We sell radio-controlled cars under our own brand and have them made under contract. Our next off-road car needs a digital steering servo, supplied with its arm.

1. Volume: 50,000 a year.
2. Price: at most €24 ex works, arm included.
3. Torque on 6 V: 3.5 N m at stall for 2 s at any steering angle, and 0.8 N m held without a time limit.
4. Speed: 60 degrees in 0.18 s or less, unloaded, on 6 V.
5. Supply: 4.8 to 6 V from the receiver, at most 33 W.
6. Command: pulses of 1 to 2 ms, neutral at 1.5 ms, for at least 45 degrees each way. Full torque against the end of travel must break nothing.
7. Mounting: two brackets, screwed to the servo before it enters the car, leave an opening of 41 x 20.5 mm. Their screws stand on 48.3 x 10 mm, in rubbers that need 4.5 mm holes. The output lies on the centre line, 14 mm in from one pair. There is 35 mm of room below the mounting face and 27 mm above it, arm included.
8. Output: the standard 25-tooth servo spline, about 6 mm across, with an M3 centre screw. The arm takes an M3 ball stud 20 mm from the axis.
9. Lead: 200 mm or more to the plug's tip, leaving at the output end through a bracket gap 10 mm wide, which starts 20 mm below the mounting face. The plug fits three 0.64 mm square pins at 2.54 mm pitch.
10. Mass: at most 95 g with the arm.
11. Free play at the arm: at most 1 degree by hand.
12. Surroundings: dust and grit, no immersion. The car's linkage has its own spring against crash blows.
13. Service: a workshop can reach the gears with hand tools and leave the electronics alone.
14. The maker builds small geared drives by hand. Housing moulds must open in one straight line, and holes under 3 mm cannot be ground.

## Design

**What the car asks of the output**

1. **Loads.** At 3.5 N m the ball stud, 20 mm out, pushes with 3.5 / 0.020 = 175 N. Everything from the last gear to the mounting lugs has to carry that load. The opening limits the body to 40.3 x 20.2 mm. With 1.1 mm walls, a gear has 18 mm of width.

2. **Motor.** I take a brushed coreless motor, 17 mm across and 20.5 mm long: 23 mN m at stall, 13,700 rpm, 5.5 A on 6 V. That is 6 x 5.5 = 33 W, the whole allowance, so the controller caps the motor at 5.4 A, which leaves 23 x 5.4 / 5.5 = 22.6 mN m. A brushless motor would need a three-phase bridge and commutation, which works against the €24.

3. **Ratio.** With an assumed train efficiency of 0.69, torque needs at least 3.5 / (0.0226 x 0.69) = 224:1. Speed allows at most 13,700 x 6 x 0.18 / 60 = 247:1. The gears below give 223:1, which is 0.6% short; the ratio has to rise together with a change of the motor's winding.

**Fitting 223:1 into 18 mm**

4. **Four spur stages, not three.** The last pair is 10:33 at module 0.5, and its wheel is already 17.1 mm across. With three stages, the other two would need about 8.2:1 each. From a 9-tooth pinion at module 0.3 that means a wheel over 22 mm across. Four stages (9:48, 13:47, 10:35, 10:33) keep every wheel within 17.1 mm.

5. **Gear 2 stands over the motor pinion.** Gears 1 and 3 share a centre pin 10.75 mm from the output. Gear 2 turns on a second pin at 19.75 mm, almost above the motor's axis at 19.3 mm. Set beside the motor pinion's 5 mm room, the pin's 4.6 mm boss would stand about 4.7 mm sideways. Wheel 2, of 7.2 mm radius, would then reach 12 mm from the centre line, where the wall stands at 9. So the deck carries the pin on a hollow tower over the motor pinion, and wheel 2 is shaped like a hat that covers the tower.

6. **Hardened steel teeth.** The last mesh carries 3.5 / 0.00825 = 424 N on a 4.9 mm face. I estimate 590 MPa at the tooth root, far beyond nylon or brass, so the gears are 16MnCr5, case-hardened. Wheel 1 carries only 23 / 1.35 = 17 N and is 42CrMo4 as tempered.

7. **Two-piece compound gears.** A hob cannot run out where a pinion ends against a larger wheel. Each pinion is therefore hobbed alone, and its shortened teeth enter a toothed socket in the wheel. Wheels 1 and 2 have soft sockets and are pressed on. Wheel 3 is hard throughout and is bonded.

8. **Pins.** The three compound gears run on bought needle rollers, 2.5 and 2 mm thick. A 3 mm centre pin would leave pinion 1 a wall of about 0.2 mm under its teeth; 2.5 mm leaves 0.46. Since these bores cannot be ground, they are reamed 0.02 to 0.03 mm over the pin before hardening.

**Holding the output shaft**

9. **Two ball bearings, 15.35 mm apart.** The gear pushes with 424 / cos 20° = 451 N, about midway between them. The arm adds its 175 N above both, taken here at the top of its tip boss. The lower bearing (5 x 13 x 4) then takes 225 + 162 = 387 N at most, against a static rating of 430. Each millimetre from the boss up to the ball's centre adds 175 / 15.35 = 11 N, so a ball nearly 4 mm up uses the rest. The upper (6 x 13 x 3.5) takes about 300 N at neutral, 470 at 50 degrees and 550 at the end of travel, against 440. The 5 mm wide version has the same rating, and would end 0.3 mm under the top of the cover's ring. The narrow open one drawn here is overloaded, which is this layout's main weakness. Before release it must give way to one rated above 550 N plus 11 N for each millimetre of ball height, without raising the pressure on the stop blocks, and the lower one must suit the same ball.

10. **End stops.** A lug on the output gear meets two blocks in the top cover at 100 degrees each way. The force is 3.5 / 0.0075 = 467 N on a face of about 2 x 2.85 mm, or 80 to 90 MPa. I take 110 for the yield of damp nylon. The controller stays within 90 degrees. The lug clears the cover's walls by less than 0.3 mm.

11. **Feedback on the output axis.** The potentiometer hangs under the deck, and a keyed acetal coupler joins it to the output gear, so gear backlash stays out of the reading.

12. **Arm.** The straight 25-tooth socket is 0.04 mm wider than the spline, so the arm goes on by hand. An M3 screw clamps it on the shaft's end. I estimate that this holds without slip to about 1.1 N m; above that the arm shifts a fraction of a degree onto the flanks.

**A case that cools the motor and keeps the price down**

13. **One aluminium layer between nylon ones.** After 2 s of stall the controller cuts the current to a quarter. That leaves 1.35² x 1.09 ohm = 2 W in the motor. An all-nylon case would trap this heat. An all-aluminium case needs much milling, and would add about 9 g to an 86 g servo, which uses up the mass limit. So only the middle case is metal: a 22.6 mm length of 6063 extrusion with a round cradle for the motor and silicone in the 0.15 mm gap.

14. **Dust.** The layers close on short lips with gaps between them, a rubber grommet seals the lead, and the arm's 10.1 mm hub covers the 6.4 mm shaft opening with a 0.3 mm gap. Fine dust can still reach the open bearing, so its successor must be shielded, which may take a taller ring.

15. **Wiring.** The board lies under the motor, which is soldered to it by two tags. A foam pad presses it against the case's end. Three wires with a keyed plug serve the potentiometer. The flat lead arches to the grommet with a radius of three wire diameters. The plug's contacts suit about 3 A for long, so 5.4 A is for the 2 s only.

**Making**

- Top cover, deck, bottom cover: PA6-GF30, injection moulded in tools that open straight, so walls have draft and nothing is undercut.
- Middle case: extruded, sawn, ends and notch milled, anodised.
- Gears: turned and hobbed; sockets broached. The output gear and shaft are one piece, with a rolled spline and ground journals.
- Bushes: turned brass. Coupler: moulded acetal. Grommet: moulded NBR.
- Arm: pressed and sintered steel, tapped at the tip.
- Bought: motor, potentiometer, bearings, pins, screws, connectors.

**Assembly and service**

1. Press bushes, bearings and second pin into deck and cover. Join the pinions to their wheels, bond the motor's pinion to its shaft, and press the coupler into the output gear.
2. Screw the deck to the motor. Slide gear 1 under the tower and push the centre pin through it.
3. Add output gear, gear 2 and gear 3, then grease. Press on the top cover, whose four spigots hold the gearbox shut.
4. Turn over once. Fit the potentiometer and the middle case. Plug the potentiometer into the board, seat the board with its lead and grommet, and solder the motor's two tags. Close the bottom cover and drive four 2 x 35 mm screws.
5. Fit label, arm and arm screw.

For service, remove the arm and the four screws and pry the cover up at its two side slots. Gear 3, gear 2 and the output gear lift out; gear 1 slides from under the tower once the centre pin is drawn. The electronics stay below the deck.

**Check against the brief**

- Volume: not shown. The processes suit 50,000 a year; the time for hand assembly has to be worked out.
- Price: not costed. The extruded middle, moulded ends, brushed motor and bought pins serve it.
- 3.5 N m at any angle: missed. With the current capped, the motor and train give 0.0226 x 223 x 0.69 = 3.48 N m, at the assumed efficiency and with no voltage lost in lead and bridge. The upper bearing exceeds its static rating from about 40 degrees to one side, and a tall ball stud brings the lower one to its limit. Tooth flanks are for brief stalls only. To make up for the lost voltage and the current cap below, the motor needs a faster winding before release, and the ratio must rise by about 1% more than the motor's speed, or further if the train's efficiency, still to be measured, is below 0.69. The lost voltage has to be measured too, and wheels for the higher ratio fitted into the same case. The model still has the motor, the 223:1 ratio and both bearings described above.
- 0.8 N m held: 0.87 at the assumed efficiency, which must be measured; below 0.64 the controller has to allow more current. Heating to be tested.
- Speed: to be tested. The motor's full speed gives 0.16 s, without run-up and gear friction.
- Supply: to be tested. The motor's nominal stall current alone would take 33 W, with no margin for its tolerance or the board's few milliamperes. The controller's cap holds the motor to 6 x 5.4 = 32.4 W, and 10 mA for the board makes it 32.5 W. The current reading is calibrated on each board, as the 0.5 W left allows it an error of only 1.7%. Running on 4.8 V is to be tested too.
- 45 degrees each way: met, 90 available; pulse scaling is set in the controller. Full torque at the end of travel: missed, as the upper bearing takes 550 N against 440 and must be replaced; the stop blocks are to be tested.
- Mounting: met for the opening, the 4.5 mm holes on 48.3 x 10 mm and the depth, 31.2 mm of 35. The arm stands 24.5 mm above the face, which leaves 2.5 for the ball. Whether the ball counts in the 27 mm has to be asked; if so, the arm's tip must come down.
- Spline and ball stud: met; 25 teeth, 5.96 mm across, M3, stud 20 mm out.
- Lead: met, about 230 mm, with a plug of 2.54 mm pitch; the grommet, 7.4 mm wide, starts 23.3 mm below the mounting face.
- Mass: met as drawn, 86 g of 95.
- Play: to be tested. The teeth alone give 0.35 degrees; with pin play I expect 0.7.
- Dust: missed. Fine dust can reach the open upper bearing; its shielded successor, and the height of the ring over it, have to be worked out. Lips and grommet are to be tested; if grit passes, the lips must run all round.
- Crash blows: left to the car's spring, as there is no slip clutch.
- Service: met for the gears above the deck; missed for the motor's pinion, which cannot be changed without disturbing the electronics. Question to the buyer: may the deck and all below it, motor, potentiometer and board included, be one spare part?
- Maker's limits: met, as moulds open straight and small bores are reamed; their shrinkage in hardening has to be tried and allowed for.

design.py (build123d, millimetres) builds the pieces and their assembly, and ends with product, the parts list, where each made piece names the folder of its shop programs. Its other words: bodies: what moves as one, the first standing still; joins: how the copies of a body hold; joints: a tree, each at 0 in the pose drawn; stops: copies that meet at the end of a range; couples: gears, screws, belts and cables; cables: drawn only; order: each copy with the way it comes from, and how far; show: about six seconds of the product at work; part_of: the larger machine; yearly: how many are made in a year; spec: the ratings, loads, sizes and flows of such a product; drives: what moves each axis; tools: tool points with their payload. Part 1 of 2:

FILE: design.py
"""Digital steering servo in the standard tall case: coreless motor, four steel spur stages, potentiometer feedback.

The servo's own frame has Z along the output shaft, up from the bottom face, and X from the output toward the motor.
The four layers of the case are drawn in that frame; every other piece stands on its own Z = 0.
"""
import functools
import math
from typing import NamedTuple

from build123d import *


# ---- Case ----
LENGTH, WIDTH, CORNER = 40.3, 20.2, 1
LEAD_END = -10
FAR_END, MID = LEAD_END + LENGTH, LEAD_END + LENGTH / 2
Z_CASE, Z_DECK, Z_COVER, Z_TOP, Z_RING, Z_SPLINE = 4.4, 27, 30.4, 44, 45, 49.2
DRAFT = 0.6
CASE_WALL, CRADLE_D, CRADLE_GAP, CASE_PLAY = 1.2, 17.3, 9.2, 0.15
RIM, LIP, LIP_HIGH, LIP_PLAY = 2.1, 0.8, 1, 0.1  # rims of deck and bottom cover, and the lips that stand on them
BOTTOM_FLOOR, DECK_FLOOR, FLOOR_FILLET, WEB = 1.2, 1.1, 0.4, 1.2
Z_FLOOR = Z_DECK + DECK_FLOOR
LEAD_IN, PRESS, NYLON_PRESS, PIN_PRESS, FINE_FIT = 0.3, 0.01, 0.035, 0.02, 0.01
SCREW_INSET, SCREW_D, SCREW_LENGTH, SCREW_HEAD, Z_SCREW = 2.4, 2, 35, (3.2, 1.3), 1.6
SCREWS = [(x, y) for x in (LEAD_END + SCREW_INSET, FAR_END - SCREW_INSET) for y in (SCREW_INSET - WIDTH / 2, WIDTH / 2 - SCREW_INSET)]
SCREW_CLEAR, SCREW_PILOT = 2.3, 1.7
SPIGOT_D, SPIGOT_LENGTH = 3.4, 1.7  # round each screw, the top cover is dowelled into the deck
SPIGOT_PRESS, SPIGOT_FLOAT = 0.05, 0.15  # tight across its socket, and free each way along a slot, since cover and deck shrink unequally

# ---- Top cover; the lugs have the standard servo pattern of 48.3 x 10 ----
Z_LUG, LUG_THICK, LUG_SPAN, LUG_WIDTH, LUG_CORNER = 31.2, 2.2, 54.9, 19.7, 2.2
HOLE_PITCH, HOLE_GAUGE, HOLE_D, SLOT_NECK, SLOT_MOUTH = 48.3, 10, 4.5, 2.4, 3.2
RIB_WIDTH, RIB_HIGH, GUSSET, NUB = 1.2, 0.6, 2.4, (1.4, 0.4)
PRY_X, PRY_SLOT = 28, (1.6, 0.3, 0.5)
Z_WAIST, WAIST_HALF, TOP_HALF, TOP_START = 37.5, 9.9, 8.45, -7.4
STEP_X, STEP_RUN, Z_NOSE, Z_NOSE_END = 22, 0.8, 42.6, 40.1
LEAD_CORNER, NOSE_CORNER, SHOULDER = 2.2, 3.2, 0.7
PAD_X, PAD_Y, PAD_RADII, PAD_SLOPE, Z_PAD, PAD_FLARE, PAD_DEEP = 26.8, 6.2, (3.4, 2.6), 26, 41.7, 0.5, 2
RING_D = 12
LABEL_X, LABEL_SIZE, LABEL_THICK, RECESS_SIZE, RECESS_DEEP = 13.6, (14.2, 10.4, 1.3), 0.15, (15.6, 12.4, 1.8), 0.2
ROOM_HALF, Z_CEILING, Z_BOSS, TIP_GAP, FACE_GAP = 9, 42.6, 39.7, 0.35, 0.3
FRAME_X, FRAME_DEEP, FRAME_THICK = (6, 15.4), 1.9, 0.8  # ribs on the side walls, between the wheels
Z_SIDE_KNEE, Z_END_KNEE, KNEE_FILLET = 38.9, 39.4, 3  # the walls' insides stand upright beside the stop lug, and lean in above it
ROOM_FILLET = 0.5  # half a wall


# ---- Gear train, 223 : 1 ----
class Teeth(NamedTuple):
    module: float
    count: int
    shift: float
    pressure: float = 20
    backlash: float = 0.02

    @property
    def pitch_r(self):
        return self.module * self.count / 2

    @property
    def tip_r(self):
        return self.pitch_r + self.module * (1 + self.shift)

    @property
    def root_r(self):
        return self.pitch_r - self.module * (1.25 - self.shift)


SHIFT = 0.4
MOTOR_PINION, WHEEL_1 = Teeth(0.3, 9, 0.35, backlash=0.01), Teeth(0.3, 48, -0.35, backlash=0.05)
PINION_1, WHEEL_2 = Teeth(0.3, 13, 0.5), Teeth(0.3, 47, -0.5)
PINION_2, WHEEL_3 = Teeth(0.4, 10, SHIFT), Teeth(0.4, 35, -SHIFT)
PINION_3, OUTPUT_WHEEL = Teeth(0.5, 10, SHIFT, backlash=0.015), Teeth(0.5, 33, -SHIFT, backlash=0.015)
STAGES = [(OUTPUT_WHEEL, PINION_3), (WHEEL_3, PINION_2), (WHEEL_2, PINION_1), (WHEEL_1, MOTOR_PINION)]
RATIO = math.prod(wheel.count / pinion.count for wheel, pinion in STAGES)
CENTRE_X = OUTPUT_WHEEL.pitch_r + PINION_3.pitch_r
SECOND_X = CENTRE_X + WHEEL_3.pitch_r + PINION_2.pitch_r
MOTOR_X = CENTRE_X + WHEEL_1.pitch_r + MOTOR_PINION.pitch_r


class CompoundGear(NamedTuple):
    """A wheel on the shortened teeth of its pinion: the levels of both, the spigot between them and its fit, and the bore."""
    wheel: Teeth
    pinion: Teeth
    wheel_z: tuple
    pinion_z: tuple
    shoulder_z: float
    spigot_d: float
    pilot_d: float
    tight: float
    bore: float
    pin_from_above: bool


# The gear pins are needle rollers to DIN 5402, which are never longer or thicker than their name. At stall the centre pin bends with 660 MPa
CENTRE_PIN, SECOND_PIN, Z_SECOND_PIN, PIN_ROOM = (2.5, 15.8), (2, 9.8), 31.5, 0.4
# Wheels 1 and 2 have soft sockets and are pressed on; wheel 3 is hard all over, so it slips on and is bonded
GEAR_1 = CompoundGear(WHEEL_1, PINION_1, (28.45, 29.65), (28.35, 31.25), 29.65, 4.3, 3.7, PRESS, CENTRE_PIN[0] + 0.03, True)
GEAR_2 = CompoundGear(WHEEL_2, PINION_2, (29.9, 36.25), (34.45, 39.55), 36.25, 4.6, 3.8, PRESS, SECOND_PIN[0] + 0.03, False)
GEAR_3 = CompoundGear(WHEEL_3, PINION_3, (36.55, 39.45), (31.35, 39.55), 36.55, 5.8, 4.8, -0.02, CENTRE_PIN[0] + 0.02, False)
HAT_BRIM, HAT_D, HAT_BORE, HAT_CROWN, HAT_EDGE = 1.2, 9.6, 7.6, 1.7, 0.4
TOOTH_EDGE, WHEEL_EDGE, BORE_EDGE = 0.25, 0.35, 0.2
BUSH_D, BUSH_LENGTH, Z_DECK_BUSH, Z_COVER_BUSH = 4.5, 2, 26.3, 39.65
Z_MOTOR_PINION, MOTOR_PINION_LENGTH, BOND_GAP = 28, 2, 0.02
TOWER_D, TOWER_BOSS_D, Z_TOWER, Z_TOWER_ROOF = 7, 4.6, 34.35, 30.4  # the deck's hollow boss over the motor pinion

# ---- Output shaft ----
# At stall the lower bearing takes 390 N at most, and the upper 300 N at neutral, 470 N at 50 degrees and 550 N at the end of travel
SPLINE, SPLINE_D = Teeth(0.22, 25, 0.84, pressure=30, backlash=0.12), 5.96  # standard 25T servo spline
Z_OUTPUT, OUTPUT_FACE, COLLAR_D, ROOT_FILLET, SHAFT_FILLET = 31.35, 4.9, 6.6, 0.3, 0.5
UPPER_BEARING, LOWER_BEARING = (6, 13, 3.5), (5, 13, 4)  # 686 open in the cover, 695 in the deck
Z_JOURNAL, END_PLAY, RELIEF_D, RELIEF_DEEP = Z_FLOOR - LOWER_BEARING[2], 0.15, 11, 0.2
Z_HOUSING = Z_JOURNAL - RELIEF_DEEP - WEB
COUPLER_D, COUPLER_LENGTH, COUPLER_PRESS, POCKET_DEEP, KEY_WIDTH, KEY_TO = 3.1, 2.4, 0.08, 3, 1, 1.95
TAP_DEEP, TAP_DRILL_DEEP = 6.3, 7.3
STOP_WIDTH, STOP_BLEND, TRAVEL = 2.1, 3.2, 100  # the stop lug on the output wheel; at stall it presses its block with 90 MPa

# ---- Arm ----
ARM_ANGLE, ARM_LENGTH, Z_ARM = -41, 20, 45.3
HUB_D, HUB_HIGH, TIP_D, TIP_HIGH, ARM_EDGE, ARM_LAND = 10.1, 8.4, 6.6, 10.4, 0.3, 0.15
BLADE_THICK, ARM_HOLE = 3.4, 3.2
SOCKET_LEAD_D, SOCKET_PLAY = 6.2, 0.02  # the socket slides on and off by hand, and the screw clamps its floor on the end of the shaft
ARM_SCREW, HEAD_LAND = (3, 10, 6), 0.2  # DIN 7991 M3 x 10, head of 6

# ---- Motor, potentiometer, board ----
Z_MOTOR, MOTOR_D, MOTOR_LENGTH, MOTOR_BOSS, MOTOR_SHAFT, MOTOR_FLAT = 25.5, 17, 20.5, 5, 1.5, 0.6
MOTOR_SCREW_Y, MOTOR_TAG_Y, MOTOR_PEG_X, PEG_D, PEG_PLAY = 5.5, 5.5, 5.5, 1.4, 0.1
POT_BODY, POT_EAR, POT_SCREW_Y, POT_POST_D, POT_PILOT, POT_PEG_X = (10, 8.6, 6), 0.8, 6.5, 3.8, 3.5, 3.6
POT_SHAFT, POT_FLAT, Z_POT, Z_POT_POST = 1.5, 0.4, Z_HOUSING - 0.2, 18.9
POT_TAGS, POT_TAG_LENGTH = [(x, 3) for x in (-2.5, 0, 2.5)], 2.5
BOARD_SIZE, BOARD_THICK, BOARD_NOTCH, BOARD_HOLE = (35, 15.5), 1, (5.4, 6.1, 2.3), 5.6
Z_BOARD = Z_CASE - BOARD_THICK  # the foam holds it against the cradle's end, 0.6 clear of the motor, whose tags are soldered where they stand
LEAD_PADS, LEAD_HOLE, MOTOR_HOLE = [(1.9, y) for y in (-2.4, 0, 2.4)], 1, 1.2
SOCKET_AT, SOCKET_SIZE, SOCKET_FLOOR = (-1.2, -5.45), (5, 2.9, 4.25), 1.3  # JST SH, 3 way
SENSOR_PLUG, SENSOR_PITCH, SENSOR_GRIP = (4, 1.9, 5), 1, 0.03
FOAM_SIZE, FOAM_THICK = (12, 8, 1), 3

# ---- Lead, grommet and JR plug (2.54 pitch, for square pins of 0.64) ----
WIRE_D, Z_LEAD = 1.3, 5.8
SENSOR_WIRE_D, SENSOR_LOOP_X, BEND = 0.8, 5.5, 3  # wires bend with a radius of three diameters
NOTCH_WIDTH, Z_NOTCH, SQUEEZE = 5.6, 7.2, 0.3
FLANGE, BOOT_ROOT, BOOT_TIP, BOOT_LENGTH = (7.4, 4.2, 1.3), (6.4, 3.2), (5, 2.5), 4.4
PLUG_SIZE, PLUG_PITCH, PLUG_COLLAR = (14, 7.8, 2.6), 2.54, (3.8, 8.6, 3)
LEAD_COURSE = [
    (-0.5, 0, 49, 350), (-1, 4.5, 50, 65), (0.5, 11, 49, 125), (3.5, 19, 45, 120), (9, 25, 40.5, 120), (16, 28, 36, 130),
    (25.5, 26, 33.5, 155), (34, 20, 31.5, 180), (42, 11, 29, 200), (47.5, 1, 26.5, 210), (51, -9, 24, 225), (52.5, -18, 20.5, 220),
    (53.5, -27, 17, 210), (53, -35, 12, 215), (50.5, -42.5, 8, 230), (41.5, -46.5, 2, 235), (31.5, -50, 2, 225), (21, -48, 3, 215),
    (13, -45.5, 4.5, 210), (6, -44.5, 5.5, 210), (-1, -46.5, 6, 215), (-5.5, -49, 5, 235), (-8.5, -53, 5, 270),
]

BOTTOM_EDGE = 0.3
TILT = 13.4
STAND = (MID + LUG_SPAN / 2) * math.cos(math.radians(TILT)) - Z_LUG * math.sin(math.radians(TILT))
POSE = Pos(0, 0, STAND) * Rot(-TILT, 0, 0) * Location(Plane((0, 0, 0), x_dir=(0, 0, -1), z_dir=(0, -1, 0)))
PLUG_POSE = Pos(-11.8, -58.8, 3.55) * Rot(0, 0, 222) * Rot(0, 12, 0) * Rot(11, 0, 0)

UP = (Align.CENTER, Align.CENTER, Align.MIN)
DOWN = (Align.CENTER, Align.CENTER, Align.MAX)


def level(z):
    return Plane.XY.offset(z)


def polar(r, degrees):
    return (r * math.cos(math.radians(degrees)), r * math.sin(math.radians(degrees)))


def drafted(z):
    """How far a wall of the gear room has closed in at that level."""
    return (z - Z_COVER) * math.tan(math.radians(DRAFT))


def ridges(part):
    """The edges at which two faces meet in an outside corner."""
    normals = {}
    for face in part.faces():
        for edge in face.edges():
            normals.setdefault(edge, []).append(face.normal_at(edge @ 0.5))
    turns = [(edge, pair[0] - pair[-1]) for edge, pair in normals.items()]
    return [edge for edge, turn in turns if turn.length > 0.1 and not part.is_inside(edge @ 0.5 + 0.02 * turn.normalized())]


def flank_angle(teeth, r, play=0):
    """Half of a tooth's angle at radius r; below the base circle the flank is radial."""
    a = math.radians(teeth.pressure)
    at_r = math.acos(min(1, teeth.pitch_r * math.cos(a) / r))
    thick = teeth.module * (math.pi / 2 + 2 * teeth.shift * math.tan(a)) - teeth.backlash + 2 * play
    return math.degrees(thick / (2 * teeth.pitch_r) + math.tan(a) - a - math.tan(at_r) + at_r)


@functools.cache
def toothed(teeth, inner=None, outer=None, play=0):
    """Sketch of involute teeth between two radii, with one tooth on +X; play thickens each flank."""
    inner, outer = inner or teeth.root_r, outer or teeth.tip_r
    start = max(inner, teeth.pitch_r * math.cos(math.radians(teeth.pressure)))
    radii = [start + (outer - start) * f for f in (0, 0.1, 0.35, 0.65, 1)]
    with BuildSketch(mode=Mode.PRIVATE) as tooth:
        with BuildLine():
            left = Spline([polar(r, flank_angle(teeth, r, play)) for r in radii])
            right = Spline([polar(r, -flank_angle(teeth, r, play)) for r in radii])
            ThreePointArc(left @ 1, (outer, 0), right @ 1)
            foot = flank_angle(teeth, start, play)
            Polyline(left @ 0, polar(inner * 0.8, foot), polar(inner * 0.8, -foot), right @ 0)
        make_face()
    with BuildSketch(mode=Mode.PRIVATE) as outline:
        Circle(inner)
        with PolarLocations(0, teeth.count):
            add(tooth.sketch.face() if tooth.sketch.face().normal_at().Z > 0 else -tooth.sketch.face())
    return outline.sketch


def serration(play=0):
    """Sketch of the 25T spline: straight flanks between narrow lands, with one tooth on +X; play adds to its radii."""
    root, tip = SPLINE.root_r, SPLINE_D / 2
    tooth = [(r + play, way * flank_angle(SPLINE, r)) for r, way in ((root, -1), (tip, -1), (tip, 1), (root, 1))]
    with BuildSketch(mode=Mode.PRIVATE) as outline:
        Polygon(*[polar(r, k * 360 / SPLINE.count + part) for k in range(SPLINE.count) for r, part in tooth], align=None)
    return outline.sketch


def flatted(d, flat):
    """Sketch of a shaft with one flat, which faces +X."""
    with BuildSketch(mode=Mode.PRIVATE) as outline:
        Circle(d / 2)
        with Locations((flat, 0)):
            Rectangle(d, d, align=(Align.MIN, Align.CENTER), mode=Mode.SUBTRACT)
    return outline.sketch


def case_outline():
    with BuildSketch(mode=Mode.PRIVATE) as outline:
        with Locations((MID, 0)):
            RectangleRounded(LENGTH, WIDTH, CORNER)
    return outline.sketch


def room_outline(wall, post):
    """Inside of a wall, less a post round each case screw."""
    with BuildSketch(mode=Mode.PRIVATE) as room:
        with Locations((MID, 0)):
            Rectangle(LENGTH - 2 * wall, WIDTH - 2 * wall)
        with Locations((MID, 0)), GridLocations(LENGTH, WIDTH, 2, 2):
            RectangleRounded(2 * (SCREW_INSET + post), 2 * (SCREW_INSET + post), post, mode=Mode.SUBTRACT)
    return room.sketch


def lips(wall, z, way, ends, sides):
    """Lips that enter a wall, each with a lead-in. ends: (end, y, width); sides: (from x, to x), on both sides."""
    long, wide = LENGTH - 2 * wall, WIDTH - 2 * wall
    with BuildPart(mode=Mode.PRIVATE) as piece:
        with Locations((MID, 0, z)):
            Box(long, wide, LIP_HIGH, align=UP if way > 0 else DOWN)
        chamfer(piece.edges().group_by(Axis.Z)[-1 if way > 0 else 0], LEAD_IN)
        with BuildSketch(level(z)):
            for end, y, width in ends:
                with Locations((MID + end * long / 2, y)):
                    Rectangle(2 * LIP, width)
            for start, stop in sides:
                with Locations(((start + stop) / 2, 0)), GridLocations(0, wide, 1, 2):
                    Rectangle(stop - start, 2 * LIP)
        extrude(amount=way * LIP_HIGH, mode=Mode.INTERSECT)
    return piece.solids()


def case_lips(z, way):
    """The six lips by which deck and bottom cover are located in the aluminium case."""
    return lips(CASE_WALL + CASE_PLAY, z, way, [(end, y, 1.2) for end in (-1, 1) for y in (-4.4, 4.4)], [(5, 12)])


@functools.cache
def cover_skin():
    """The top cover's outer shape, solid."""
    nose_end = FAR_END - 0.3
    nose_start = STEP_X + STEP_RUN
    z_lug_top = Z_LUG + LUG_THICK
    with BuildPart(mode=Mode.PRIVATE) as skin:
        # Hood: its end view crossed with its side view
        with BuildSketch(Plane.YZ):
            with BuildLine():
                side = Line((WIDTH / 2, Z_LUG), (WAIST_HALF, Z_WAIST))
                TangentArc(side @ 1, (TOP_HALF, Z_TOP), tangent=side % 1)
                Line((TOP_HALF, Z_TOP), (0, Z_TOP))
                Line((WIDTH / 2, Z_LUG), (0, Z_LUG))
                mirror(about=Plane.YZ)
            make_face()
        extrude(amount=LENGTH, both=True)
        with BuildSketch(Plane.XZ):
            with BuildLine():
                front = Line((LEAD_END, Z_LUG), (LEAD_END + 0.15, Z_WAIST - 0.5))
                TangentArc(front @ 1, (TOP_START, Z_TOP), tangent=front % 1)
                Polyline((TOP_START, Z_TOP), (STEP_X, Z_TOP), (nose_start, Z_NOSE), (nose_end, Z_NOSE_END), (FAR_END, Z_LUG), front @ 0)
            make_face()
        extrude(amount=WIDTH, both=True, mode=Mode.INTERSECT)
        upright = [e for e in skin.edges() if e.bounding_box().size.Z > 0.3 and abs(e.center().Y) > TOP_HALF - 1]
        fillet([e for e in upright if e.center().X < TOP_START], LEAD_CORNER)
        upright = [e for e in skin.edges() if e.bounding_box().size.Z > 0.3 and abs(e.center().Y) > TOP_HALF - 1]
        fillet([e for e in upright if e.center().X > nose_end - 0.1], NOSE_CORNER)
        roof = [f for f in skin.faces().filter_by(GeomType.PLANE) if f.normal_at().Z > 0.3]
        fillet([e for f in roof for e in f.edges() if not (STEP_X - 0.1 < e.center().X < nose_start + 0.1 and abs(e.center().Y) < 1)], SHOULDER)
        # Two oval pads on the sloping nose, which flare into it
        for y in (-PAD_Y, PAD_Y):
            for drop, flare in ((PAD_DEEP, PAD_FLARE), (0, 0)):
                with BuildSketch(Plane(Pos(PAD_X - 0.8 * flare, y, Z_PAD - drop) * Rot(0, PAD_SLOPE, 0))):
                    Ellipse(PAD_RADII[0] + flare, PAD_RADII[1] + flare)
            loft()
        # Label recess, ring round the shaft, and four small marks beside it
        with BuildSketch(level(Z_TOP)):
            with Locations((LABEL_X, 0)):
                RectangleRounded(*RECESS_SIZE)
        extrude(amount=-RECESS_DEEP, mode=Mode.SUBTRACT)
        with Locations((0, 0, Z_CEILING)):
            Cylinder(RING_D / 2, Z_RING - Z_CEILING, align=UP)
        fillet(skin.edges().group_by(Axis.Z)[-1], 0.3)
        with BuildSketch(level(Z_TOP)):
            with Locations((-0.8, 0)), GridLocations(0, 14.2, 1, 2):
                Rectangle(0.4, 1.1)
            with Locations((2, 0)), GridLocations(0, 14.2, 1, 2):
                Rectangle(1, 1.1)
        extrude(amount=0.15)
        # Foot with a slot for prying it off, and the two lugs with their open holes
        extrude(level(Z_COVER) * case_outline(), Z_LUG - Z_COVER)
        with Locations((PRY_X, 0, Z_COVER)), GridLocations(0, WIDTH - PRY_SLOT[1], 1, 2):
            Box(*PRY_SLOT, align=UP, mode=Mode.SUBTRACT)
        with BuildSketch(level(Z_LUG)):
            with Locations((MID, 0)):
                RectangleRounded(LUG_SPAN, LUG_WIDTH, LUG_CORNER)
                with GridLocations(HOLE_PITCH, HOLE_GAUGE, 2, 2):
                    Circle(HOLE_D / 2, mode=Mode.SUBTRACT)
            for way in (-1, 1):
                with Locations((MID + way * LUG_SPAN / 2, 0)), GridLocations(0, HOLE_GAUGE, 1, 2):
                    Polygon((0, -SLOT_MOUTH / 2), (0, SLOT_MOUTH / 2), (-0.8, SLOT_NECK / 2), (-3, SLOT_NECK / 2), (-3, -SLOT_NECK / 2), (-0.8, -SLOT_NECK / 2),
                            align=None, rotation=90 - 90 * way, mode=Mode.SUBTRACT)
        extrude(amount=LUG_THICK)
        # A rib on each lug, with a gusset at the wall and a nub at the tip
        for way in (-1, 1):
            wall, tip = MID + way * (LENGTH / 2 - 0.5), MID + way * (LUG_SPAN / 2 - 0.2)
            with BuildSketch(Plane.XZ):
                with BuildLine():
                    Polyline((wall, z_lug_top), (wall, z_lug_top + GUSSET), (wall + way * 3, z_lug_top + RIB_HIGH), (tip, z_lug_top + RIB_HIGH), (tip, z_lug_top), close=True)
                make_face()
                with Locations((tip - way * NUB[0] / 2, z_lug_top + RIB_HIGH)):
                    Rectangle(NUB[0], 2 * NUB[1])
            extrude(amount=RIB_WIDTH / 2, both=True)
        # Four spigots, which the case screws swell tight in the deck
        with Locations(*[(x, y, Z_COVER) for x, y in SCREWS]):
            Cylinder(SPIGOT_D / 2, SPIGOT_LENGTH, align=DOWN)
        chamfer(skin.edges().group_by(Axis.Z)[0], LEAD_IN)
    return skin.part


@functools.cache
def cover_room():
    """The gear room inside the top cover, with its seats."""
    seat_r, bush_r = (UPPER_BEARING[1] - NYLON_PRESS) / 2, (BUSH_D - NYLON_PRESS) / 2
    z_block, block_r, z_spigot = Z_OUTPUT + OUTPUT_FACE + FACE_GAP, seat_r + 0.07, Z_COVER - SPIGOT_LENGTH
    wall = WIDTH / 2 - ROOM_HALF
    with BuildPart(mode=Mode.PRIVATE) as room:
        # The room between the screw posts, crossed with its end view and its side view
        extrude(level(Z_COVER) * room_outline(wall - 0.1, 1.8), Z_CEILING - Z_COVER, taper=DRAFT)
        with BuildSketch(Plane.YZ) as end_view:
            side = [(ROOM_HALF, Z_COVER), (ROOM_HALF - drafted(Z_SIDE_KNEE), Z_SIDE_KNEE), (7.9, Z_CEILING)]
            Polygon(*side, *[(-y, z) for y, z in reversed(side)], align=None)
            fillet(end_view.vertices().group_by(Axis.Y)[1], KNEE_FILLET)
        extrude(amount=LENGTH, both=True, mode=Mode.INTERSECT)
        with BuildSketch(Plane.XZ) as side_view:
            Polygon((LEAD_END + wall, Z_COVER), (FAR_END - wall, Z_COVER), (FAR_END - wall - drafted(39), 39), (22.4, 41.3), (21.6, Z_CEILING),
                    (-6.9, Z_CEILING), (LEAD_END + wall + drafted(Z_END_KNEE), Z_END_KNEE), align=None)
            fillet(side_view.vertices().sort_by(Axis.X)[1], KNEE_FILLET)
        extrude(amount=WIDTH, both=True, mode=Mode.INTERSECT)
        # Bosses for the bearing and the two bushes, tied to the walls
        with BuildSketch(level(Z_BOSS)):
            Circle(UPPER_BEARING[1] / 2 + WEB)
            with Locations((FRAME_X[0], 0)):
                Rectangle(FRAME_X[0] + UPPER_BEARING[0] / 2, WIDTH, align=(Align.MAX, Align.CENTER))
            Rectangle(-LEAD_END, UPPER_BEARING[0], align=(Align.MAX, Align.CENTER))
            with Locations((CENTRE_X, 0), (SECOND_X, 0)):
                Circle(BUSH_D / 2 + WEB)
                Rectangle(1, WIDTH)
            Rectangle(SECOND_X, WEB, align=(Align.MIN, Align.CENTER))
        extrude(amount=Z_CEILING - Z_BOSS, mode=Mode.SUBTRACT)
        # Frames that keep the hood from racking under the gears' side load; the first runs on under the roof to the bearing's boss
        with BuildSketch(level(Z_COVER)):
            with Locations(*[(x, y) for x in FRAME_X for y in (-ROOM_HALF, ROOM_HALF)]):
                Rectangle(FRAME_THICK, 2 * FRAME_DEEP)
        extrude(amount=Z_CEILING - Z_COVER, taper=-DRAFT, mode=Mode.SUBTRACT)
        with BuildSketch(level(Z_BOSS)):
            with Locations((FRAME_X[0], 0)):
                Rectangle(FRAME_THICK + 2 * drafted(Z_BOSS), WIDTH)
        extrude(amount=Z_CEILING - Z_BOSS, taper=-DRAFT, mode=Mode.SUBTRACT)
        # Round the corners between roof, walls, posts, bosses and ribs; the faces over the wheels stay flat to their edges
        fillet([e for e in ridges(room.part) if round(e.center().Z, 2) not in (Z_COVER, Z_BOSS)], ROOM_FILLET)
        # The bearing's seat, the relief for its inner ring, and the shaft's opening
        with Locations((0, 0, Z_BOSS)):
            Cylinder(seat_r, UPPER_BEARING[2], align=UP)
            Cylinder(RELIEF_D / 2, UPPER_BEARING[2] + RELIEF_DEEP, align=UP)
            Cylinder(UPPER_BEARING[0] / 2 + 0.2, Z_RING - Z_BOSS, align=UP)
            Cone(seat_r + LEAD_IN, seat_r, LEAD_IN, align=UP)
        # Two stop blocks, backed by boss, wall and frame, which the lug meets flat; the bearing passes between them
        with BuildSketch(level(z_block)):
            inner, outer = (Vector(r, -STOP_WIDTH / 2).rotate(Axis.Z, 180 - TRAVEL) for r in (0, WIDTH / 2))
            Polygon(inner, (FRAME_X[0], inner.Y), (FRAME_X[0], outer.Y), outer, align=None)
            Circle(block_r, mode=Mode.SUBTRACT)
            with Locations((CENTRE_X, 0)):
                Circle(WHEEL_3.tip_r + TIP_GAP, mode=Mode.SUBTRACT)
            mirror(about=Plane.XZ)
        extrude(amount=Z_CEILING - z_block, mode=Mode.SUBTRACT)
        # Seats of the bushes, with room over the pins' ends, and pilot holes for the case screws
        with Locations((CENTRE_X, 0, Z_BOSS), (SECOND_X, 0, Z_BOSS)):
            Cylinder(bush_r, Z_COVER_BUSH + BUSH_LENGTH - Z_BOSS, align=UP)
            Cone(bush_r + LEAD_IN, bush_r, LEAD_IN, align=UP)
        with Locations((CENTRE_X, 0, Z_BOSS)):
            Cylinder(CENTRE_PIN[0] / 2 + 0.15, Z_DECK_BUSH + CENTRE_PIN[1] + PIN_ROOM - Z_BOSS, align=UP)
        with Locations(*[(x, y, z_spigot) for x, y in SCREWS]):
            Cone(SCREW_PILOT / 2 + 0.05, SCREW_PILOT / 2 - 0.04, Z_SCREW + SCREW_LENGTH + 0.7 - z_spigot, align=UP)
            Cone(SCREW_D / 2 + 0.05, SCREW_PILOT / 2, LEAD_IN, align=UP)
    return room.part


def make_top_cover():
    with BuildPart() as cover:
        add(cover_skin())
        add(cover_room(), mode=Mode.SUBTRACT)
    return cover.part


@functools.cache
def motor_pocket():
    """The motor's pilot bore, closed all round in the floor, which runs on as the room of its pinion."""
    pilot_r = (MOTOR_BOSS + FINE_FIT) / 2
    with BuildPart(mode=Mode.PRIVATE) as pocket:
        with Locations((MOTOR_X, 0, Z_MOTOR)):
            Cylinder(pilot_r, Z_FLOOR - Z_MOTOR, align=UP)
            Cone(pilot_r + LEAD_IN, pilot_r, LEAD_IN, align=UP)
        with Locations((MOTOR_X, 0, Z_FLOOR)):
            Cone(pilot_r, pilot_r - 0.12, Z_TOWER_ROOF - Z_FLOOR, align=UP)
    return pocket.part


@functools.cache
def deck_seats():
    """The seats of the lower bearing and of the centre bush, which open into the gear room."""
    with BuildPart(mode=Mode.PRIVATE) as seats:
        for x, d, z in ((0, LOWER_BEARING[1], Z_JOURNAL), (CENTRE_X, BUSH_D, Z_DECK_BUSH)):
            seat_r = (d - NYLON_PRESS) / 2
            with Locations((x, 0, Z_FLOOR)):
                Cylinder(seat_r, Z_FLOOR - z, align=DOWN)
                Cone(seat_r, seat_r + LEAD_IN, LEAD_IN, align=DOWN)
        with Locations((0, 0, Z_JOURNAL)):
            Cylinder(RELIEF_D / 2, RELIEF_DEEP, align=DOWN)
    return seats.part


def make_deck():
    with BuildPart() as deck:
        # Tray
        extrude(level(Z_COVER) * case_outline(), Z_DECK - Z_COVER, taper=DRAFT)
        extrude(level(Z_FLOOR) * room_outline(RIM, 2.5), Z_COVER - Z_FLOOR, mode=Mode.SUBTRACT)
        fillet(deck.edges().group_by(Axis.Z)[1], FLOOR_FILLET)
        # Lips into the case below, and dust lips inside the cover's walls
        add(case_lips(Z_DECK, -1))
        add(lips(WIDTH / 2 - ROOM_HALF + LIP_PLAY, Z_COVER, 1, [(1, 0, 10)], [(FRAME_X[0] + 1, FRAME_X[1] - 1), (FRAME_X[1] + 1, 25)]))
        # Plinth that enters the cradle and carries the motor: a ring, a hub, ribs under the screws, and the centre bush's boss
        with BuildSketch(level(Z_DECK)):
            with Locations((MOTOR_X, 0)):
                Circle(MOTOR_D / 2)
        extrude(amount=Z_MOTOR - Z_DECK)
        chamfer(deck.edges().group_by(Axis.Z)[0], LEAD_IN)
        with BuildSketch(level(Z_DECK)):
            with Locations((MOTOR_X, 0)):
                Circle(MOTOR_D / 2 - WEB)
                Circle(MOTOR_BOSS / 2 + WEB, mode=Mode.SUBTRACT)
                Rectangle(3.6, MOTOR_D, mode=Mode.SUBTRACT)
                Rectangle(MOTOR_D, PEG_D + 0.6, mode=Mode.SUBTRACT)
        extrude(amount=Z_MOTOR - Z_DECK, mode=Mode.SUBTRACT)
        with Locations((CENTRE_X, 0, Z_MOTOR)):
            Cylinder(BUSH_D / 2 + WEB, Z_DECK - Z_MOTOR, align=UP)
        # A peg lets the motor go on one way only
        with Locations((MOTOR_X + MOTOR_PEG_X, 0, Z_MOTOR)):
            Cone(PEG_D / 2 - LEAD_IN, PEG_D / 2, 1.2, align=DOWN)
        # Housing of the lower bearing, and two posts for the potentiometer's ears
        with Locations((0, 0, Z_DECK)):
            Cone(LOWER_BEARING[1] / 2 + WEB, LOWER_BEARING[1] / 2 + WEB + 0.05, Z_DECK - Z_HOUSING, align=DOWN)
            with GridLocations(0, 2 * POT_SCREW_Y, 1, 2):
                Cone(POT_POST_D / 2, POT_POST_D / 2 + 0.09, Z_DECK - Z_POT_POST, align=DOWN)
        add(deck_seats(), mode=Mode.SUBTRACT)
        with Locations((0, 0, Z_HOUSING)):
            Cylinder((POT_PILOT + PEG_PLAY) / 2, WEB, align=UP, mode=Mode.SUBTRACT)
            Cone(POT_PILOT / 2 + LEAD_IN, POT_PILOT / 2, LEAD_IN, align=UP, mode=Mode.SUBTRACT)
            with Locations((POT_PEG_X, 0)):
                Cylinder((PEG_D + PEG_PLAY) / 2, WEB, align=UP, mode=Mode.SUBTRACT)
        with Locations((0, 0, Z_POT_POST)), GridLocations(0, 2 * POT_SCREW_Y, 1, 2):
            Cone(SCREW_PILOT / 2 + 0.02, SCREW_PILOT / 2 - 0.06, Z_JOURNAL - 0.5 - Z_POT_POST, align=UP, mode=Mode.SUBTRACT)
        # Hollow tower over the motor pinion, open toward wheel 1, with the boss of the second pin on its roof
        with BuildSketch(level(Z_FLOOR)):
            with Locations((SECOND_X, 0)):
                Circle(TOWER_D / 2)
            with Locations((CENTRE_X, 0)):
                Circle(WHEEL_1.tip_r + TIP_GAP, mode=Mode.SUBTRACT)
        extrude(amount=Z_TOWER_ROOF + WEB - Z_FLOOR, taper=DRAFT)
        with Locations((SECOND_X, 0, Z_TOWER_ROOF)):
            Cone(TOWER_BOSS_D / 2, TOWER_BOSS_D / 2 - 0.05, Z_TOWER - Z_TOWER_ROOF, align=UP)
        add(motor_pocket(), mode=Mode.SUBTRACT)
        with Locations((SECOND_X, 0, Z_TOWER)):
            CounterSinkHole((SECOND_PIN[0] - PIN_PRESS) / 2, SECOND_PIN[0] / 2 + LEAD_IN, Z_TOWER - Z_SECOND_PIN, 90)
        # Holes for the motor's screws, and for the case screws under the sockets of the cover's spigots
        with Locations((MOTOR_X, 0, Z_MOTOR)), GridLocations(0, 2 * MOTOR_SCREW_Y, 1, 2):
            Cylinder(0.9, Z_FLOOR - Z_MOTOR, align=UP, mode=Mode.SUBTRACT)
        with Locations(*[(x, y, Z_COVER) for x, y in SCREWS]):
            Cone(SCREW_CLEAR / 2 - 0.04, SCREW_CLEAR / 2, Z_COVER - Z_DECK, align=DOWN, mode=Mode.SUBTRACT)
        # One socket beside the output is round; the other three are slots that point at it, and grip with their flanks only
        with BuildSketch(level(Z_COVER)):
            socket_d, (round_x, round_y) = SPIGOT_D - SPIGOT_PRESS, SCREWS[0]
            with Locations(SCREWS[0]):
                Circle(socket_d / 2)
            for x, y in SCREWS[1:]:
                with Locations((x, y)):
                    SlotCenterToCenter(2 * SPIGOT_FLOAT, socket_d, rotation=math.degrees(math.atan2(y - round_y, x - round_x)))
        extrude(amount=-SPIGOT_LENGTH - 0.1, mode=Mode.SUBTRACT)
    return deck.part


def make_middle_case():
    long, wide, channel = LENGTH - 2 * CASE_WALL, WIDTH - 2 * CASE_WALL, SCREW_INSET - CASE_WALL
    with BuildPart() as case:
        extrude(level(Z_CASE) * case_outline(), Z_DECK - Z_CASE)
        # The profile's hollow: a room for the electronics, the motor's cradle, open at both ends, and a channel for each screw
        with BuildSketch(level(Z_CASE)):
            with Locations((LEAD_END + 4.8, 0)):
                Rectangle(18.4, wide, align=(Align.MIN, Align.CENTER))
            with Locations((MOTOR_X, 0)):
                Circle(CRADLE_D / 2 + CASE_WALL, mode=Mode.SUBTRACT)
                Circle(CRADLE_D / 2)
                Rectangle(CRADLE_D, CRADLE_GAP, align=(Align.MAX, Align.CENTER))
            with Locations((LEAD_END + CASE_WALL, 0)):
                Rectangle(5, 13, align=(Align.MIN, Align.CENTER))
            with Locations((MID, 0)), GridLocations(long - 2 * channel, 0, 2, 1):
                SlotOverall(wide, 2 * channel, rotation=90)
        extrude(amount=Z_DECK - Z_CASE, mode=Mode.SUBTRACT)
        fillet([e for e in case.edges().filter_by(Axis.Z) if abs(e.center().X - MID) < long / 2 - 1 and not 7.6 < abs(e.center().Y) < 7.8 and abs(e.center().Y) > 1], 0.4)
        # Notch for the grommet
        with Locations((LEAD_END, 0, Z_CASE)):
            Box(4, NOTCH_WIDTH, Z_NOTCH - Z_CASE, align=UP, mode=Mode.SUBTRACT)
    return case.part


def make_bottom_cover():
    with BuildPart() as cover:
        extrude(level(Z_CASE) * case_outline(), -Z_CASE, taper=DRAFT)
        fillet(cover.edges().group_by(Axis.Z)[0], BOTTOM_EDGE)
        extrude(level(Z_CASE) * room_outline(RIM, 2.7), BOTTOM_FLOOR - Z_CASE, taper=DRAFT, mode=Mode.SUBTRACT)
        fillet(cover.edges().filter_by_position(Axis.Z, BOTTOM_FLOOR - 0.01, BOTTOM_FLOOR + 0.01), FLOOR_FILLET)
        add(case_lips(Z_CASE, 1))
        # Counterbored screw holes
        with Locations(*SCREWS):
            Cylinder(SCREW_HEAD[0] / 2 + 0.1, Z_SCREW, align=UP, mode=Mode.SUBTRACT)
            Cylinder(SCREW_CLEAR / 2 - 0.05, Z_CASE, align=UP, mode=Mode.SUBTRACT)
    return cover.part


def socket(gear):
    """The toothed hole in a wheel, which takes the pinion's shortened teeth."""
    return toothed(gear.pinion, gear.pilot_d / 2, (gear.spigot_d - gear.tight) / 2, play=-gear.tight / 2)


def pinion_levels(gear):
    """From the pinion's lower face: its length, and where its spigot starts and ends."""
    length, shoulder = gear.pinion_z[1] - gear.pinion_z[0], gear.shoulder_z - gear.pinion_z[0]
    return (length, 0, shoulder) if gear.shoulder_z == gear.wheel_z[1] else (length, shoulder, length)


def end_face(z, upper):
    """The plane from which a hole enters a piece at that level."""
    return Plane((0, 0, z), z_dir=(0, 0, 1 if upper else -1))


def pinion(gear):
    length, start, end = pinion_levels(gear)
    with BuildPart() as piece:
        with Locations((0, 0, start)):
            Cylinder(gear.spigot_d / 2, end - start, align=UP)
        chamfer(piece.edges().group_by(Axis.Z)[-1 if start else 0], LEAD_IN)
        with Locations((0, 0, 0 if start else end)):
            Cylinder(gear.pinion.tip_r + 0.1, length - (end - start), align=UP)
        chamfer(piece.edges().group_by(Axis.Z)[0 if start else -1], TOOTH_EDGE + 0.1)
        extrude(toothed(gear.pinion), length, mode=Mode.INTERSECT)
        with Locations(end_face(length * gear.pin_from_above, gear.pin_from_above)):
            CounterSinkHole(gear.bore / 2, gear.bore / 2 + BORE_EDGE, length, 90)
    return piece.part


def socket_mouth(gear):
    return gear.spigot_d + 0.1


def socket_hole(gear):
    """The socket through a wheel, countersunk where the pinion enters, so that its teeth find their places."""
    high, upper = gear.wheel_z[1] - gear.wheel_z[0], gear.shoulder_z == gear.wheel_z[1]
    inner, mouth = gear.pilot_d / 2 - 0.1, socket_mouth(gear) / 2
    with BuildPart(mode=Mode.PRIVATE) as hole:
        extrude(socket(gear), high)
        with Locations(end_face(high * upper, upper)):
            Cone(inner, mouth, mouth - inner, align=DOWN)
    return hole.part


def flat_wheel(gear):
    with BuildPart() as piece:
        extrude(toothed(gear.wheel), gear.wheel_z[1] - gear.wheel_z[0])
        add(socket_hole(gear), mode=Mode.SUBTRACT)
    return piece.part


def make_pinion_1():
    return pinion(GEAR_1)


def make_pinion_2():
    return pinion(GEAR_2)


def make_pinion_3():
    return pinion(GEAR_3)


def make_wheel_1():
    return flat_wheel(GEAR_1)


def make_wheel_2():
    """Shaped like a hat, to cover the deck's tower."""
    high = GEAR_2.wheel_z[1] - GEAR_2.wheel_z[0]
    with BuildPart() as piece:
        extrude(toothed(WHEEL_2), HAT_BRIM)
        Cylinder(HAT_D / 2, high, align=UP)
        chamfer(piece.edges().group_by(Axis.Z)[-1], HAT_EDGE)
        Cylinder(HAT_BORE / 2, high - HAT_CROWN, align=UP, mode=Mode.SUBTRACT)
        add(socket_hole(GEAR_2), mode=Mode.SUBTRACT)
    return piece.part


def make_wheel_3():
    return flat_wheel(GEAR_3)


def motor_pinion_bore():
    return flatted(MOTOR_SHAFT + BOND_GAP, MOTOR_FLAT + BOND_GAP / 2)


def make_motor_pinion():
    """Driven by the shaft's flat, and bonded, so that its thin rim bears no press fit."""
    with BuildPart() as piece:
        extrude(toothed(MOTOR_PINION), MOTOR_PINION_LENGTH)
        extrude(motor_pinion_bore(), MOTOR_PINION_LENGTH, mode=Mode.SUBTRACT)
        Cone(MOTOR_SHAFT / 2 + BORE_EDGE, MOTOR_FLAT, MOTOR_SHAFT / 2 + BORE_EDGE - MOTOR_FLAT, align=UP, mode=Mode.SUBTRACT)
    return piece.part


def output_levels():
    """From the lower end of the output shaft: its shoulder, the wheel's faces, the tops of lug and collar, and the spline's ends."""
    return [z - Z_JOURNAL for z in (Z_FLOOR + END_PLAY, Z_OUTPUT, Z_OUTPUT + OUTPUT_FACE, Z_BOSS - FACE_GAP, Z_BOSS, Z_RING, Z_SPLINE)]


def make_output_gear():
    """One piece with its shaft, drawn at neutral: the stop lug lies toward -X, on teeth that never mesh."""
    shoulder, wheel, face, lug, collar, spline, length = output_levels()
    with BuildPart() as gear:
        # Wheel and lug; the teeth run through both, and are chamfered below, to clear pinion 1 over all their end play
        with Locations((0, 0, wheel)):
            Cylinder(OUTPUT_WHEEL.tip_r + 2, OUTPUT_FACE, align=UP)
        chamfer(gear.edges().group_by(Axis.Z)[0], 2 + WHEEL_EDGE)
        with BuildSketch(level(face)) as stop:
            Circle(COLLAR_D / 2)
            Rectangle(OUTPUT_WHEEL.tip_r + 1, STOP_WIDTH, align=(Align.MAX, Align.CENTER))
            fillet(stop.vertices().filter_by_position(Axis.X, -COLLAR_D / 2, -1), STOP_BLEND)
        extrude(amount=lug - face)
        fillet(gear.faces().filter_by(Plane.XY).sort_by(Axis.Z)[1].inner_wires()[0].edges(), ROOT_FILLET)
        extrude(toothed(OUTPUT_WHEEL), lug, mode=Mode.INTERSECT)
        # Journals, collar and spline
        with Locations((0, 0, face)):
            Cylinder(COLLAR_D / 2, collar - face, align=UP)
        with Locations((0, 0, shoulder)):
            Cylinder((UPPER_BEARING[0] - FINE_FIT) / 2, spline - shoulder, align=UP)
        fillet(gear.edges().filter_by(GeomType.CIRCLE).filter_by_position(Axis.Z, wheel - 0.01, wheel + 0.01).sort_by(SortBy.RADIUS)[0], SHAFT_FILLET)
        Cylinder((LOWER_BEARING[0] - FINE_FIT) / 2, shoulder, align=UP)
        chamfer(gear.edges().group_by(Axis.Z)[0], LEAD_IN)
        extrude(level(spline) * serration(), length - spline)
        with BuildSketch(Plane.XZ):
            with Locations((SPLINE_D / 2, length)):
                Rectangle(LEAD_IN * math.sqrt(2), 2, rotation=45)
        revolve(axis=Axis.Z, mode=Mode.SUBTRACT)
        # The coupler's pocket, whose one keyway sets the potentiometer to its middle at neutral
        with Locations(end_face(0, False)):
            CounterSinkHole(COUPLER_D / 2, COUPLER_D / 2 + BORE_EDGE, POCKET_DEEP, 90)
        Box(KEY_TO, KEY_WIDTH, COUPLER_LENGTH, align=(Align.MIN, Align.CENTER, Align.MIN), mode=Mode.SUBTRACT)
        # M3 for the arm's screw
        with Locations((0, 0, length)):
            Cylinder(ARM_SCREW[0] / 2, TAP_DEEP, align=DOWN, mode=Mode.SUBTRACT)
            Cylinder(1.25, TAP_DRILL_DEEP, align=DOWN, mode=Mode.SUBTRACT)
    return gear.part


def bush(bore):
    """Knurled outside, to grip in the nylon, and a push fit on its pin, which enters at the top."""
    with BuildPart() as piece:
        Cylinder(BUSH_D / 2, BUSH_LENGTH, align=UP)
        chamfer(piece.edges().group_by(Axis.Z)[0], LEAD_IN)
        with Locations((0, 0, BUSH_LENGTH)):
            CounterSinkHole(bore / 2, bore / 2 + LEAD_IN, BUSH_LENGTH, 90)
    return piece.part


def make_bush():
    return bush(CENTRE_PIN[0])


def make_second_bush():
    return bush(SECOND_PIN[0])


def coupler_bore():
    """A D-hole with a funnel, tight on the potentiometer's shaft, so that the feedback has no dead band."""
    with BuildPart(mode=Mode.PRIVATE) as bore:
        extrude(flatted(POT_SHAFT - COUPLER_PRESS / 2, POT_FLAT - COUPLER_PRESS / 4), COUPLER_LENGTH)
        Cone(POT_SHAFT / 2 + LEAD_IN, LEAD_IN, POT_SHAFT / 2, align=UP)
    return bore.part


def make_coupler():
    """Its key and its D-hole each fit one way only."""
    with BuildPart() as coupler:
        with BuildSketch():
            Circle((COUPLER_D + COUPLER_PRESS) / 2)
            Rectangle(KEY_TO - 0.05, KEY_WIDTH + COUPLER_PRESS / 2, align=(Align.MIN, Align.CENTER))
        extrude(amount=COUPLER_LENGTH)
        chamfer(coupler.edges().group_by(Axis.Z)[-1], BORE_EDGE)
        add(coupler_bore(), mode=Mode.SUBTRACT)
    return coupler.part


def arm_outline(inset=0):
    """Two circles and their common tangents."""
    hub, tip = HUB_D / 2 - inset, TIP_D / 2 - inset
    turn = math.degrees(math.acos((hub - tip) / ARM_LENGTH))
    (ax, ay), (bx, by) = polar(hub, turn), polar(tip, turn)
    with BuildSketch(mode=Mode.PRIVATE) as outline:
        with BuildLine():
            ThreePointArc((ax, ay), (-hub, 0), (ax, -ay))
            Line((ax, -ay), (ARM_LENGTH + bx, -by))
            ThreePointArc((ARM_LENGTH + bx, -by), (ARM_LENGTH + tip, 0), (ARM_LENGTH + bx, by))
            Line((ARM_LENGTH + bx, by), (ax, ay))
        make_face()
    return outline.sketch


def arm_socket():
    """The straight 25T socket, with a lead-in."""
    with BuildPart(mode=Mode.PRIVATE) as hole:
        extrude(Rot(0, 0, -ARM_ANGLE) * serration(SOCKET_PLAY), Z_SPLINE - Z_ARM)
        Cone(SOCKET_LEAD_D / 2, SOCKET_LEAD_D / 2 - 0.5, 0.5, align=UP)
    return hole.part


def make_arm():
    under, land = HUB_HIGH - BLADE_THICK, HUB_HIGH - ARM_EDGE
    lean = math.degrees(math.asin((HUB_D - TIP_D) / 2 / ARM_LENGTH))
    with BuildPart() as arm:
        # Blade; its top edge has a pressed chamfer on a narrow land
        extrude(level(under) * arm_outline(), land - under)
        extrude(level(land) * arm_outline(ARM_LAND), ARM_EDGE, taper=45)
        # The edges are bevelled from the hub to the tip
        for way in (-1, 1):
            with BuildSketch(Plane((0, way * (HUB_D / 2 + 1.8), HUB_HIGH + 5.6), x_dir=polar(1, -way * lean) + (0,), z_dir=(0, 0, 1))) as scoop:
                with Locations((16, 0)):
                    SlotOverall(28, 13.4)
                split(bisect_by=Plane.XZ)
            revolve(axis=Axis((0, way * (HUB_D / 2 + 1.8), HUB_HIGH + 5.6), polar(1, -way * lean) + (0,)), mode=Mode.SUBTRACT)
        # Hub and tip boss
        Cylinder(HUB_D / 2, under, align=UP)
        with Locations((ARM_LENGTH, 0, under)):
            Cylinder(TIP_D / 2, TIP_HIGH - ARM_EDGE - under, align=UP)
        with Locations((ARM_LENGTH, 0, TIP_HIGH)):
            Cone(TIP_D / 2 - ARM_LAND, TIP_D / 2 - ARM_LAND - ARM_EDGE, ARM_EDGE, align=DOWN)
            CounterSinkHole(ARM_SCREW[0] / 2, 1.8, TIP_HIGH, 90)  # M3, for a ball stud
        add(arm_socket(), mode=Mode.SUBTRACT)
        with Locations((0, 0, HUB_HIGH)):
            CounterSinkHole(ARM_HOLE / 2 + 0.2, ARM_SCREW[2] / 2 + HEAD_LAND, 1.8, 90)
            Hole(ARM_HOLE / 2)
    return arm.part


@functools.cache
def grommet_body():
    """Along +Z from the outer face of the case; X is across the ribbon."""
    neck = Z_NOTCH - Z_CASE
    with BuildPart(mode=Mode.PRIVATE) as body:
        with BuildSketch():
            RectangleRounded(FLANGE[0], FLANGE[1], 0.8)
        extrude(amount=FLANGE[2])
        fillet(body.edges().group_by(Axis.Z)[-1], 0.4)
        with BuildSketch(level(FLANGE[2])):
            RectangleRounded(*BOOT_ROOT, 0.7)
        with BuildSketch(level(FLANGE[2] + BOOT_LENGTH)):
            RectangleRounded(*BOOT_TIP, 0.7)
        loft()
        # Neck, squeezed onto the lead in the notch, and the flange inside the wall
        Box(NOTCH_WIDTH + SQUEEZE, neck + SQUEEZE, CASE_WALL, align=DOWN)
        with Locations((0, 0.35, -CASE_WALL)):
            Box(NOTCH_WIDTH + 1.6, neck + 0.7, 1, align=DOWN)
    return body.part


def grommet_slot():
    with BuildSketch(mode=Mode.PRIVATE) as slot:
        SlotOverall(3 * WIRE_D, WIRE_D)
    return slot.sketch


def make_grommet():
    with BuildPart() as grommet:
        add(grommet_body())
        extrude(grommet_slot(), 8, both=True, mode=Mode.SUBTRACT)
    return grommet.part


def board_outline():
    """In the servo's X and Y, notched for the screw posts, with a hole for the motor's rear boss."""
    with BuildSketch(mode=Mode.PRIVATE) as outline:
        with Locations((MID, 0)):
            Rectangle(*BOARD_SIZE)
            with GridLocations(BOARD_SIZE[0], BOARD_SIZE[1], 2, 2):
                RectangleRounded(*BOARD_NOTCH, mode=Mode.SUBTRACT)
        with Locations((MOTOR_X, 0)):
            Circle(BOARD_HOLE / 2, mode=Mode.SUBTRACT)
    return outline.sketch

def make_board():
    with BuildPart() as board:
        extrude(board_outline(), BOARD_THICK)
        with Locations(*LEAD_PADS):
            Hole(LEAD_HOLE / 2)
        with Locations((MOTOR_X, 0)), GridLocations(0, 2 * MOTOR_TAG_Y, 1, 2):
            Hole(MOTOR_HOLE / 2)
    return board.part


def make_foam_pad():
    with BuildPart() as pad:
        with BuildSketch():
            RectangleRounded(*FOAM_SIZE)
        extrude(amount=FOAM_THICK)
    return pad.part


def make_label():
    with BuildPart() as label:
        with BuildSketch():
            RectangleRounded(*LABEL_SIZE)
        extrude(amount=LABEL_THICK)
    return label.part


# ---- Bought parts ----
def make_motor_can():
    """The mounting face is Z = 0, with two threads and a hole for the deck's peg; two tags stand in the board."""
    with BuildPart() as can:
        Cylinder(MOTOR_D / 2, MOTOR_LENGTH, align=DOWN)
        chamfer(can.edges().filter_by(GeomType.CIRCLE), 0.4)
        Cylinder(MOTOR_BOSS / 2, 1.2, align=UP)
        with Locations((0, 0, -MOTOR_LENGTH)):
            Cylinder(MOTOR_BOSS / 2, 0.8, align=DOWN)
            with GridLocations(0, 2 * MOTOR_TAG_Y, 1, 2):
                Cylinder(0.5, Z_MOTOR - MOTOR_LENGTH - Z_BOARD + 0.9, align=DOWN)
        Hole(MOTOR_SHAFT / 2 + 0.02)
        with GridLocations(0, 2 * MOTOR_SCREW_Y, 1, 2):
            Cylinder(0.8, 3.4, align=DOWN, mode=Mode.SUBTRACT)
        with Locations((MOTOR_PEG_X, 0)):
            Cylinder((PEG_D + PEG_PLAY) / 2, 1.6, align=DOWN, mode=Mode.SUBTRACT)
    return can.part


def make_motor_rotor():
    """The shaft alone; the pinion stops at the end of its flat."""
    with BuildPart() as rotor:
        with Locations((0, 0, Z_MOTOR_PINION - Z_MOTOR)):
            Cylinder(MOTOR_SHAFT / 2, Z_MOTOR_PINION - Z_MOTOR + MOTOR_LENGTH + 0.6, align=DOWN)
        extrude(level(Z_MOTOR_PINION - Z_MOTOR) * flatted(MOTOR_SHAFT, MOTOR_FLAT), MOTOR_PINION_LENGTH)
        chamfer(rotor.edges().group_by(Axis.Z)[-1], 0.1)
    return rotor.part


def make_potentiometer_body():
    """Its top is Z = 0, with a pilot and a peg; the ears lie lower down."""
    with BuildPart() as body:
        with BuildSketch():
            RectangleRounded(POT_BODY[0], POT_BODY[1], 1)
        extrude(amount=-POT_BODY[2])
        with BuildSketch(level(Z_POT_POST - Z_POT)):
            SlotCenterToCenter(2 * POT_SCREW_Y, 4, rotation=90)
            with GridLocations(0, 2 * POT_SCREW_Y, 1, 2):
                Circle(1.1, mode=Mode.SUBTRACT)
        extrude(amount=-POT_EAR)
        Cylinder(POT_PILOT / 2, 1.2, align=UP)
        with Locations((POT_PEG_X, 0)):
            Cylinder(PEG_D / 2, 1.2, align=UP)
        chamfer(body.edges().group_by(Axis.Z)[-1], LEAD_IN)
        with Locations(*[(x, y, -POT_BODY[2]) for x, y in POT_TAGS]):
            Box(1, 0.5, POT_TAG_LENGTH, align=DOWN)
        with Locations((0, 0, 1.2)):
            Cylinder(POT_SHAFT / 2 + 0.02, 5.3, align=DOWN, mode=Mode.SUBTRACT)
    return body.part


def make_potentiometer_shaft():
    """At mid-travel its flat faces the body's peg."""
    flat_from = Z_JOURNAL - END_PLAY - 0.1 - Z_POT
    with BuildPart() as shaft:
        with Locations((0, 0, -4)):
            Cylinder(POT_SHAFT / 2, 4 + flat_from, align=UP)
        extrude(level(flat_from) * flatted(POT_SHAFT, POT_FLAT), COUPLER_LENGTH + END_PLAY)
        chamfer(shaft.edges().group_by(Axis.Z)[-1], 0.2)
    return shaft.part


def sensor_plug_section(grip=0):
    """Two ribs on one side are the key; the socket holds the plug by friction."""
    with BuildSketch(mode=Mode.PRIVATE) as section:
        Rectangle(SENSOR_PLUG[0] - grip, SENSOR_PLUG[1] - grip)
        with Locations((0, SENSOR_PLUG[1] / 2)), GridLocations(SENSOR_PLUG[0] - 1, 0, 2, 1):
            Rectangle(0.5, 0.5)
    return section.sketch


def make_sensor_socket():
    with BuildPart() as header:
        Box(*SOCKET_SIZE, align=UP)
        extrude(level(SOCKET_FLOOR) * sensor_plug_section(SENSOR_GRIP), SOCKET_SIZE[2], mode=Mode.SUBTRACT)
    return header.part


def make_sensor_plug():
    with BuildPart() as plug:
        extrude(sensor_plug_section(), SENSOR_PLUG[2])
        with Locations((0, 0, SENSOR_PLUG[2])):
            Box(SOCKET_SIZE[0], SOCKET_SIZE[1], 1, align=DOWN)
    return plug.part


def bearing_ring(size, inner):
    """The inner ring, or the outer ring with its balls."""
    bore, outside, width = size
    race = bore / 2 + 1.1
    with BuildPart() as ring:
        with BuildSketch():
            Circle(race if inner else outside / 2)
            Circle(bore / 2 if inner else race + 0.02, mode=Mode.SUBTRACT)
        extrude(amount=width)
        edges = ring.edges().filter_by(GeomType.CIRCLE).group_by(SortBy.RADIUS)
        chamfer(edges[0] if inner else edges[-1], 0.15)
    return ring.part


def make_bearing_inner_ring():
    return bearing_ring(UPPER_BEARING, inner=True)


def make_bearing_outer_ring():
    return bearing_ring(UPPER_BEARING, inner=False)


def make_lower_bearing_inner_ring():
    return bearing_ring(LOWER_BEARING, inner=True)


def make_lower_bearing_outer_ring():
    return bearing_ring(LOWER_BEARING, inner=False)


def needle(d, length):
    with BuildPart() as pin:
        Cylinder(d / 2, length, align=UP)
        chamfer(pin.edges().filter_by(GeomType.CIRCLE), BORE_EDGE)
    return pin.part


def make_centre_pin():
    return needle(*CENTRE_PIN)


def make_second_pin():
    return needle(*SECOND_PIN)


def pan_screw(d, length, head, point=0.2):
    """Pan head with a cross recess; the head bears at Z = 0."""
    with BuildPart() as screw:
        Cylinder(head[0] / 2, head[1], align=UP)
        fillet(screw.edges().group_by(Axis.Z)[-1], 0.5 * head[1])
        Cylinder(d / 2, length - point, align=DOWN)
        with Locations((0, 0, -length)):
            Cone(max(d / 2 - point, 0.2), d / 2, point, align=UP)
        with BuildSketch(level(head[1])):
            Rectangle(0.55 * head[0], 0.4)
            Rectangle(0.4, 0.55 * head[0])
        extrude(amount=-0.7 * head[1], mode=Mode.SUBTRACT)
    return screw.part


def make_case_screw():
    return pan_screw(SCREW_D, SCREW_LENGTH, SCREW_HEAD, 0.4)


def make_motor_screw():
    return pan_screw(1.6, 5, (3.2, 1.3))


def make_potentiometer_screw():
    return pan_screw(2, 5, (3.8, 1.66), 1.6)


def make_arm_screw():
    d, length, head = ARM_SCREW
    with BuildPart() as screw:
        Cylinder(d / 2, length, align=DOWN)
        chamfer(screw.edges().group_by(Axis.Z)[0], 0.3)
        Cylinder(head / 2, HEAD_LAND, align=DOWN)
        with Locations((0, 0, -HEAD_LAND)):
            Cone(d / 2, head / 2, (head - d) / 2, align=DOWN)
        with BuildSketch():
            RegularPolygon(1, 6, major_radius=False)
        extrude(amount=-1.4, mode=Mode.SUBTRACT)
    return screw.part


def make_plug_housing():
    """The wires enter through a collar at X = 0; the two bevels under the nose are the JR key."""
    length, width, high = PLUG_SIZE
    with BuildPart() as plug:
        Box(length, width, high, align=(Align.MIN, Align.CENTER, Align.MIN))
        with Locations((0, 0, high)):
            Box(*PLUG_COLLAR, align=(Align.MIN, Align.CENTER, Align.MAX))
        with BuildSketch(Plane.YZ.offset(length)):
            with GridLocations(width, 0, 2, 1):
                Rectangle(0.8, 0.8, rotation=45)
        extrude(amount=-9, mode=Mode.SUBTRACT)
        with Locations((0, 0, high / 2)), GridLocations(0, PLUG_PITCH, 1, 3):
            Box(length - 0.8, 1.8, 1.7, align=(Align.MIN, Align.CENTER, Align.CENTER), mode=Mode.SUBTRACT)
            Box(length, 0.9, 0.9, align=(Align.MIN, Align.CENTER, Align.CENTER), mode=Mode.SUBTRACT)
        # Window over the contacts, and a latch finger behind each
        with Locations((PLUG_COLLAR[0], 0, high)):
            Box(5.2, width, 0.6, align=(Align.MIN, Align.CENTER, Align.MAX), mode=Mode.SUBTRACT)
            with GridLocations(0, PLUG_PITCH, 1, 3):
                Box(3.8, 1.4, 0.55, align=(Align.MIN, Align.CENTER, Align.MAX))
    return plug.part
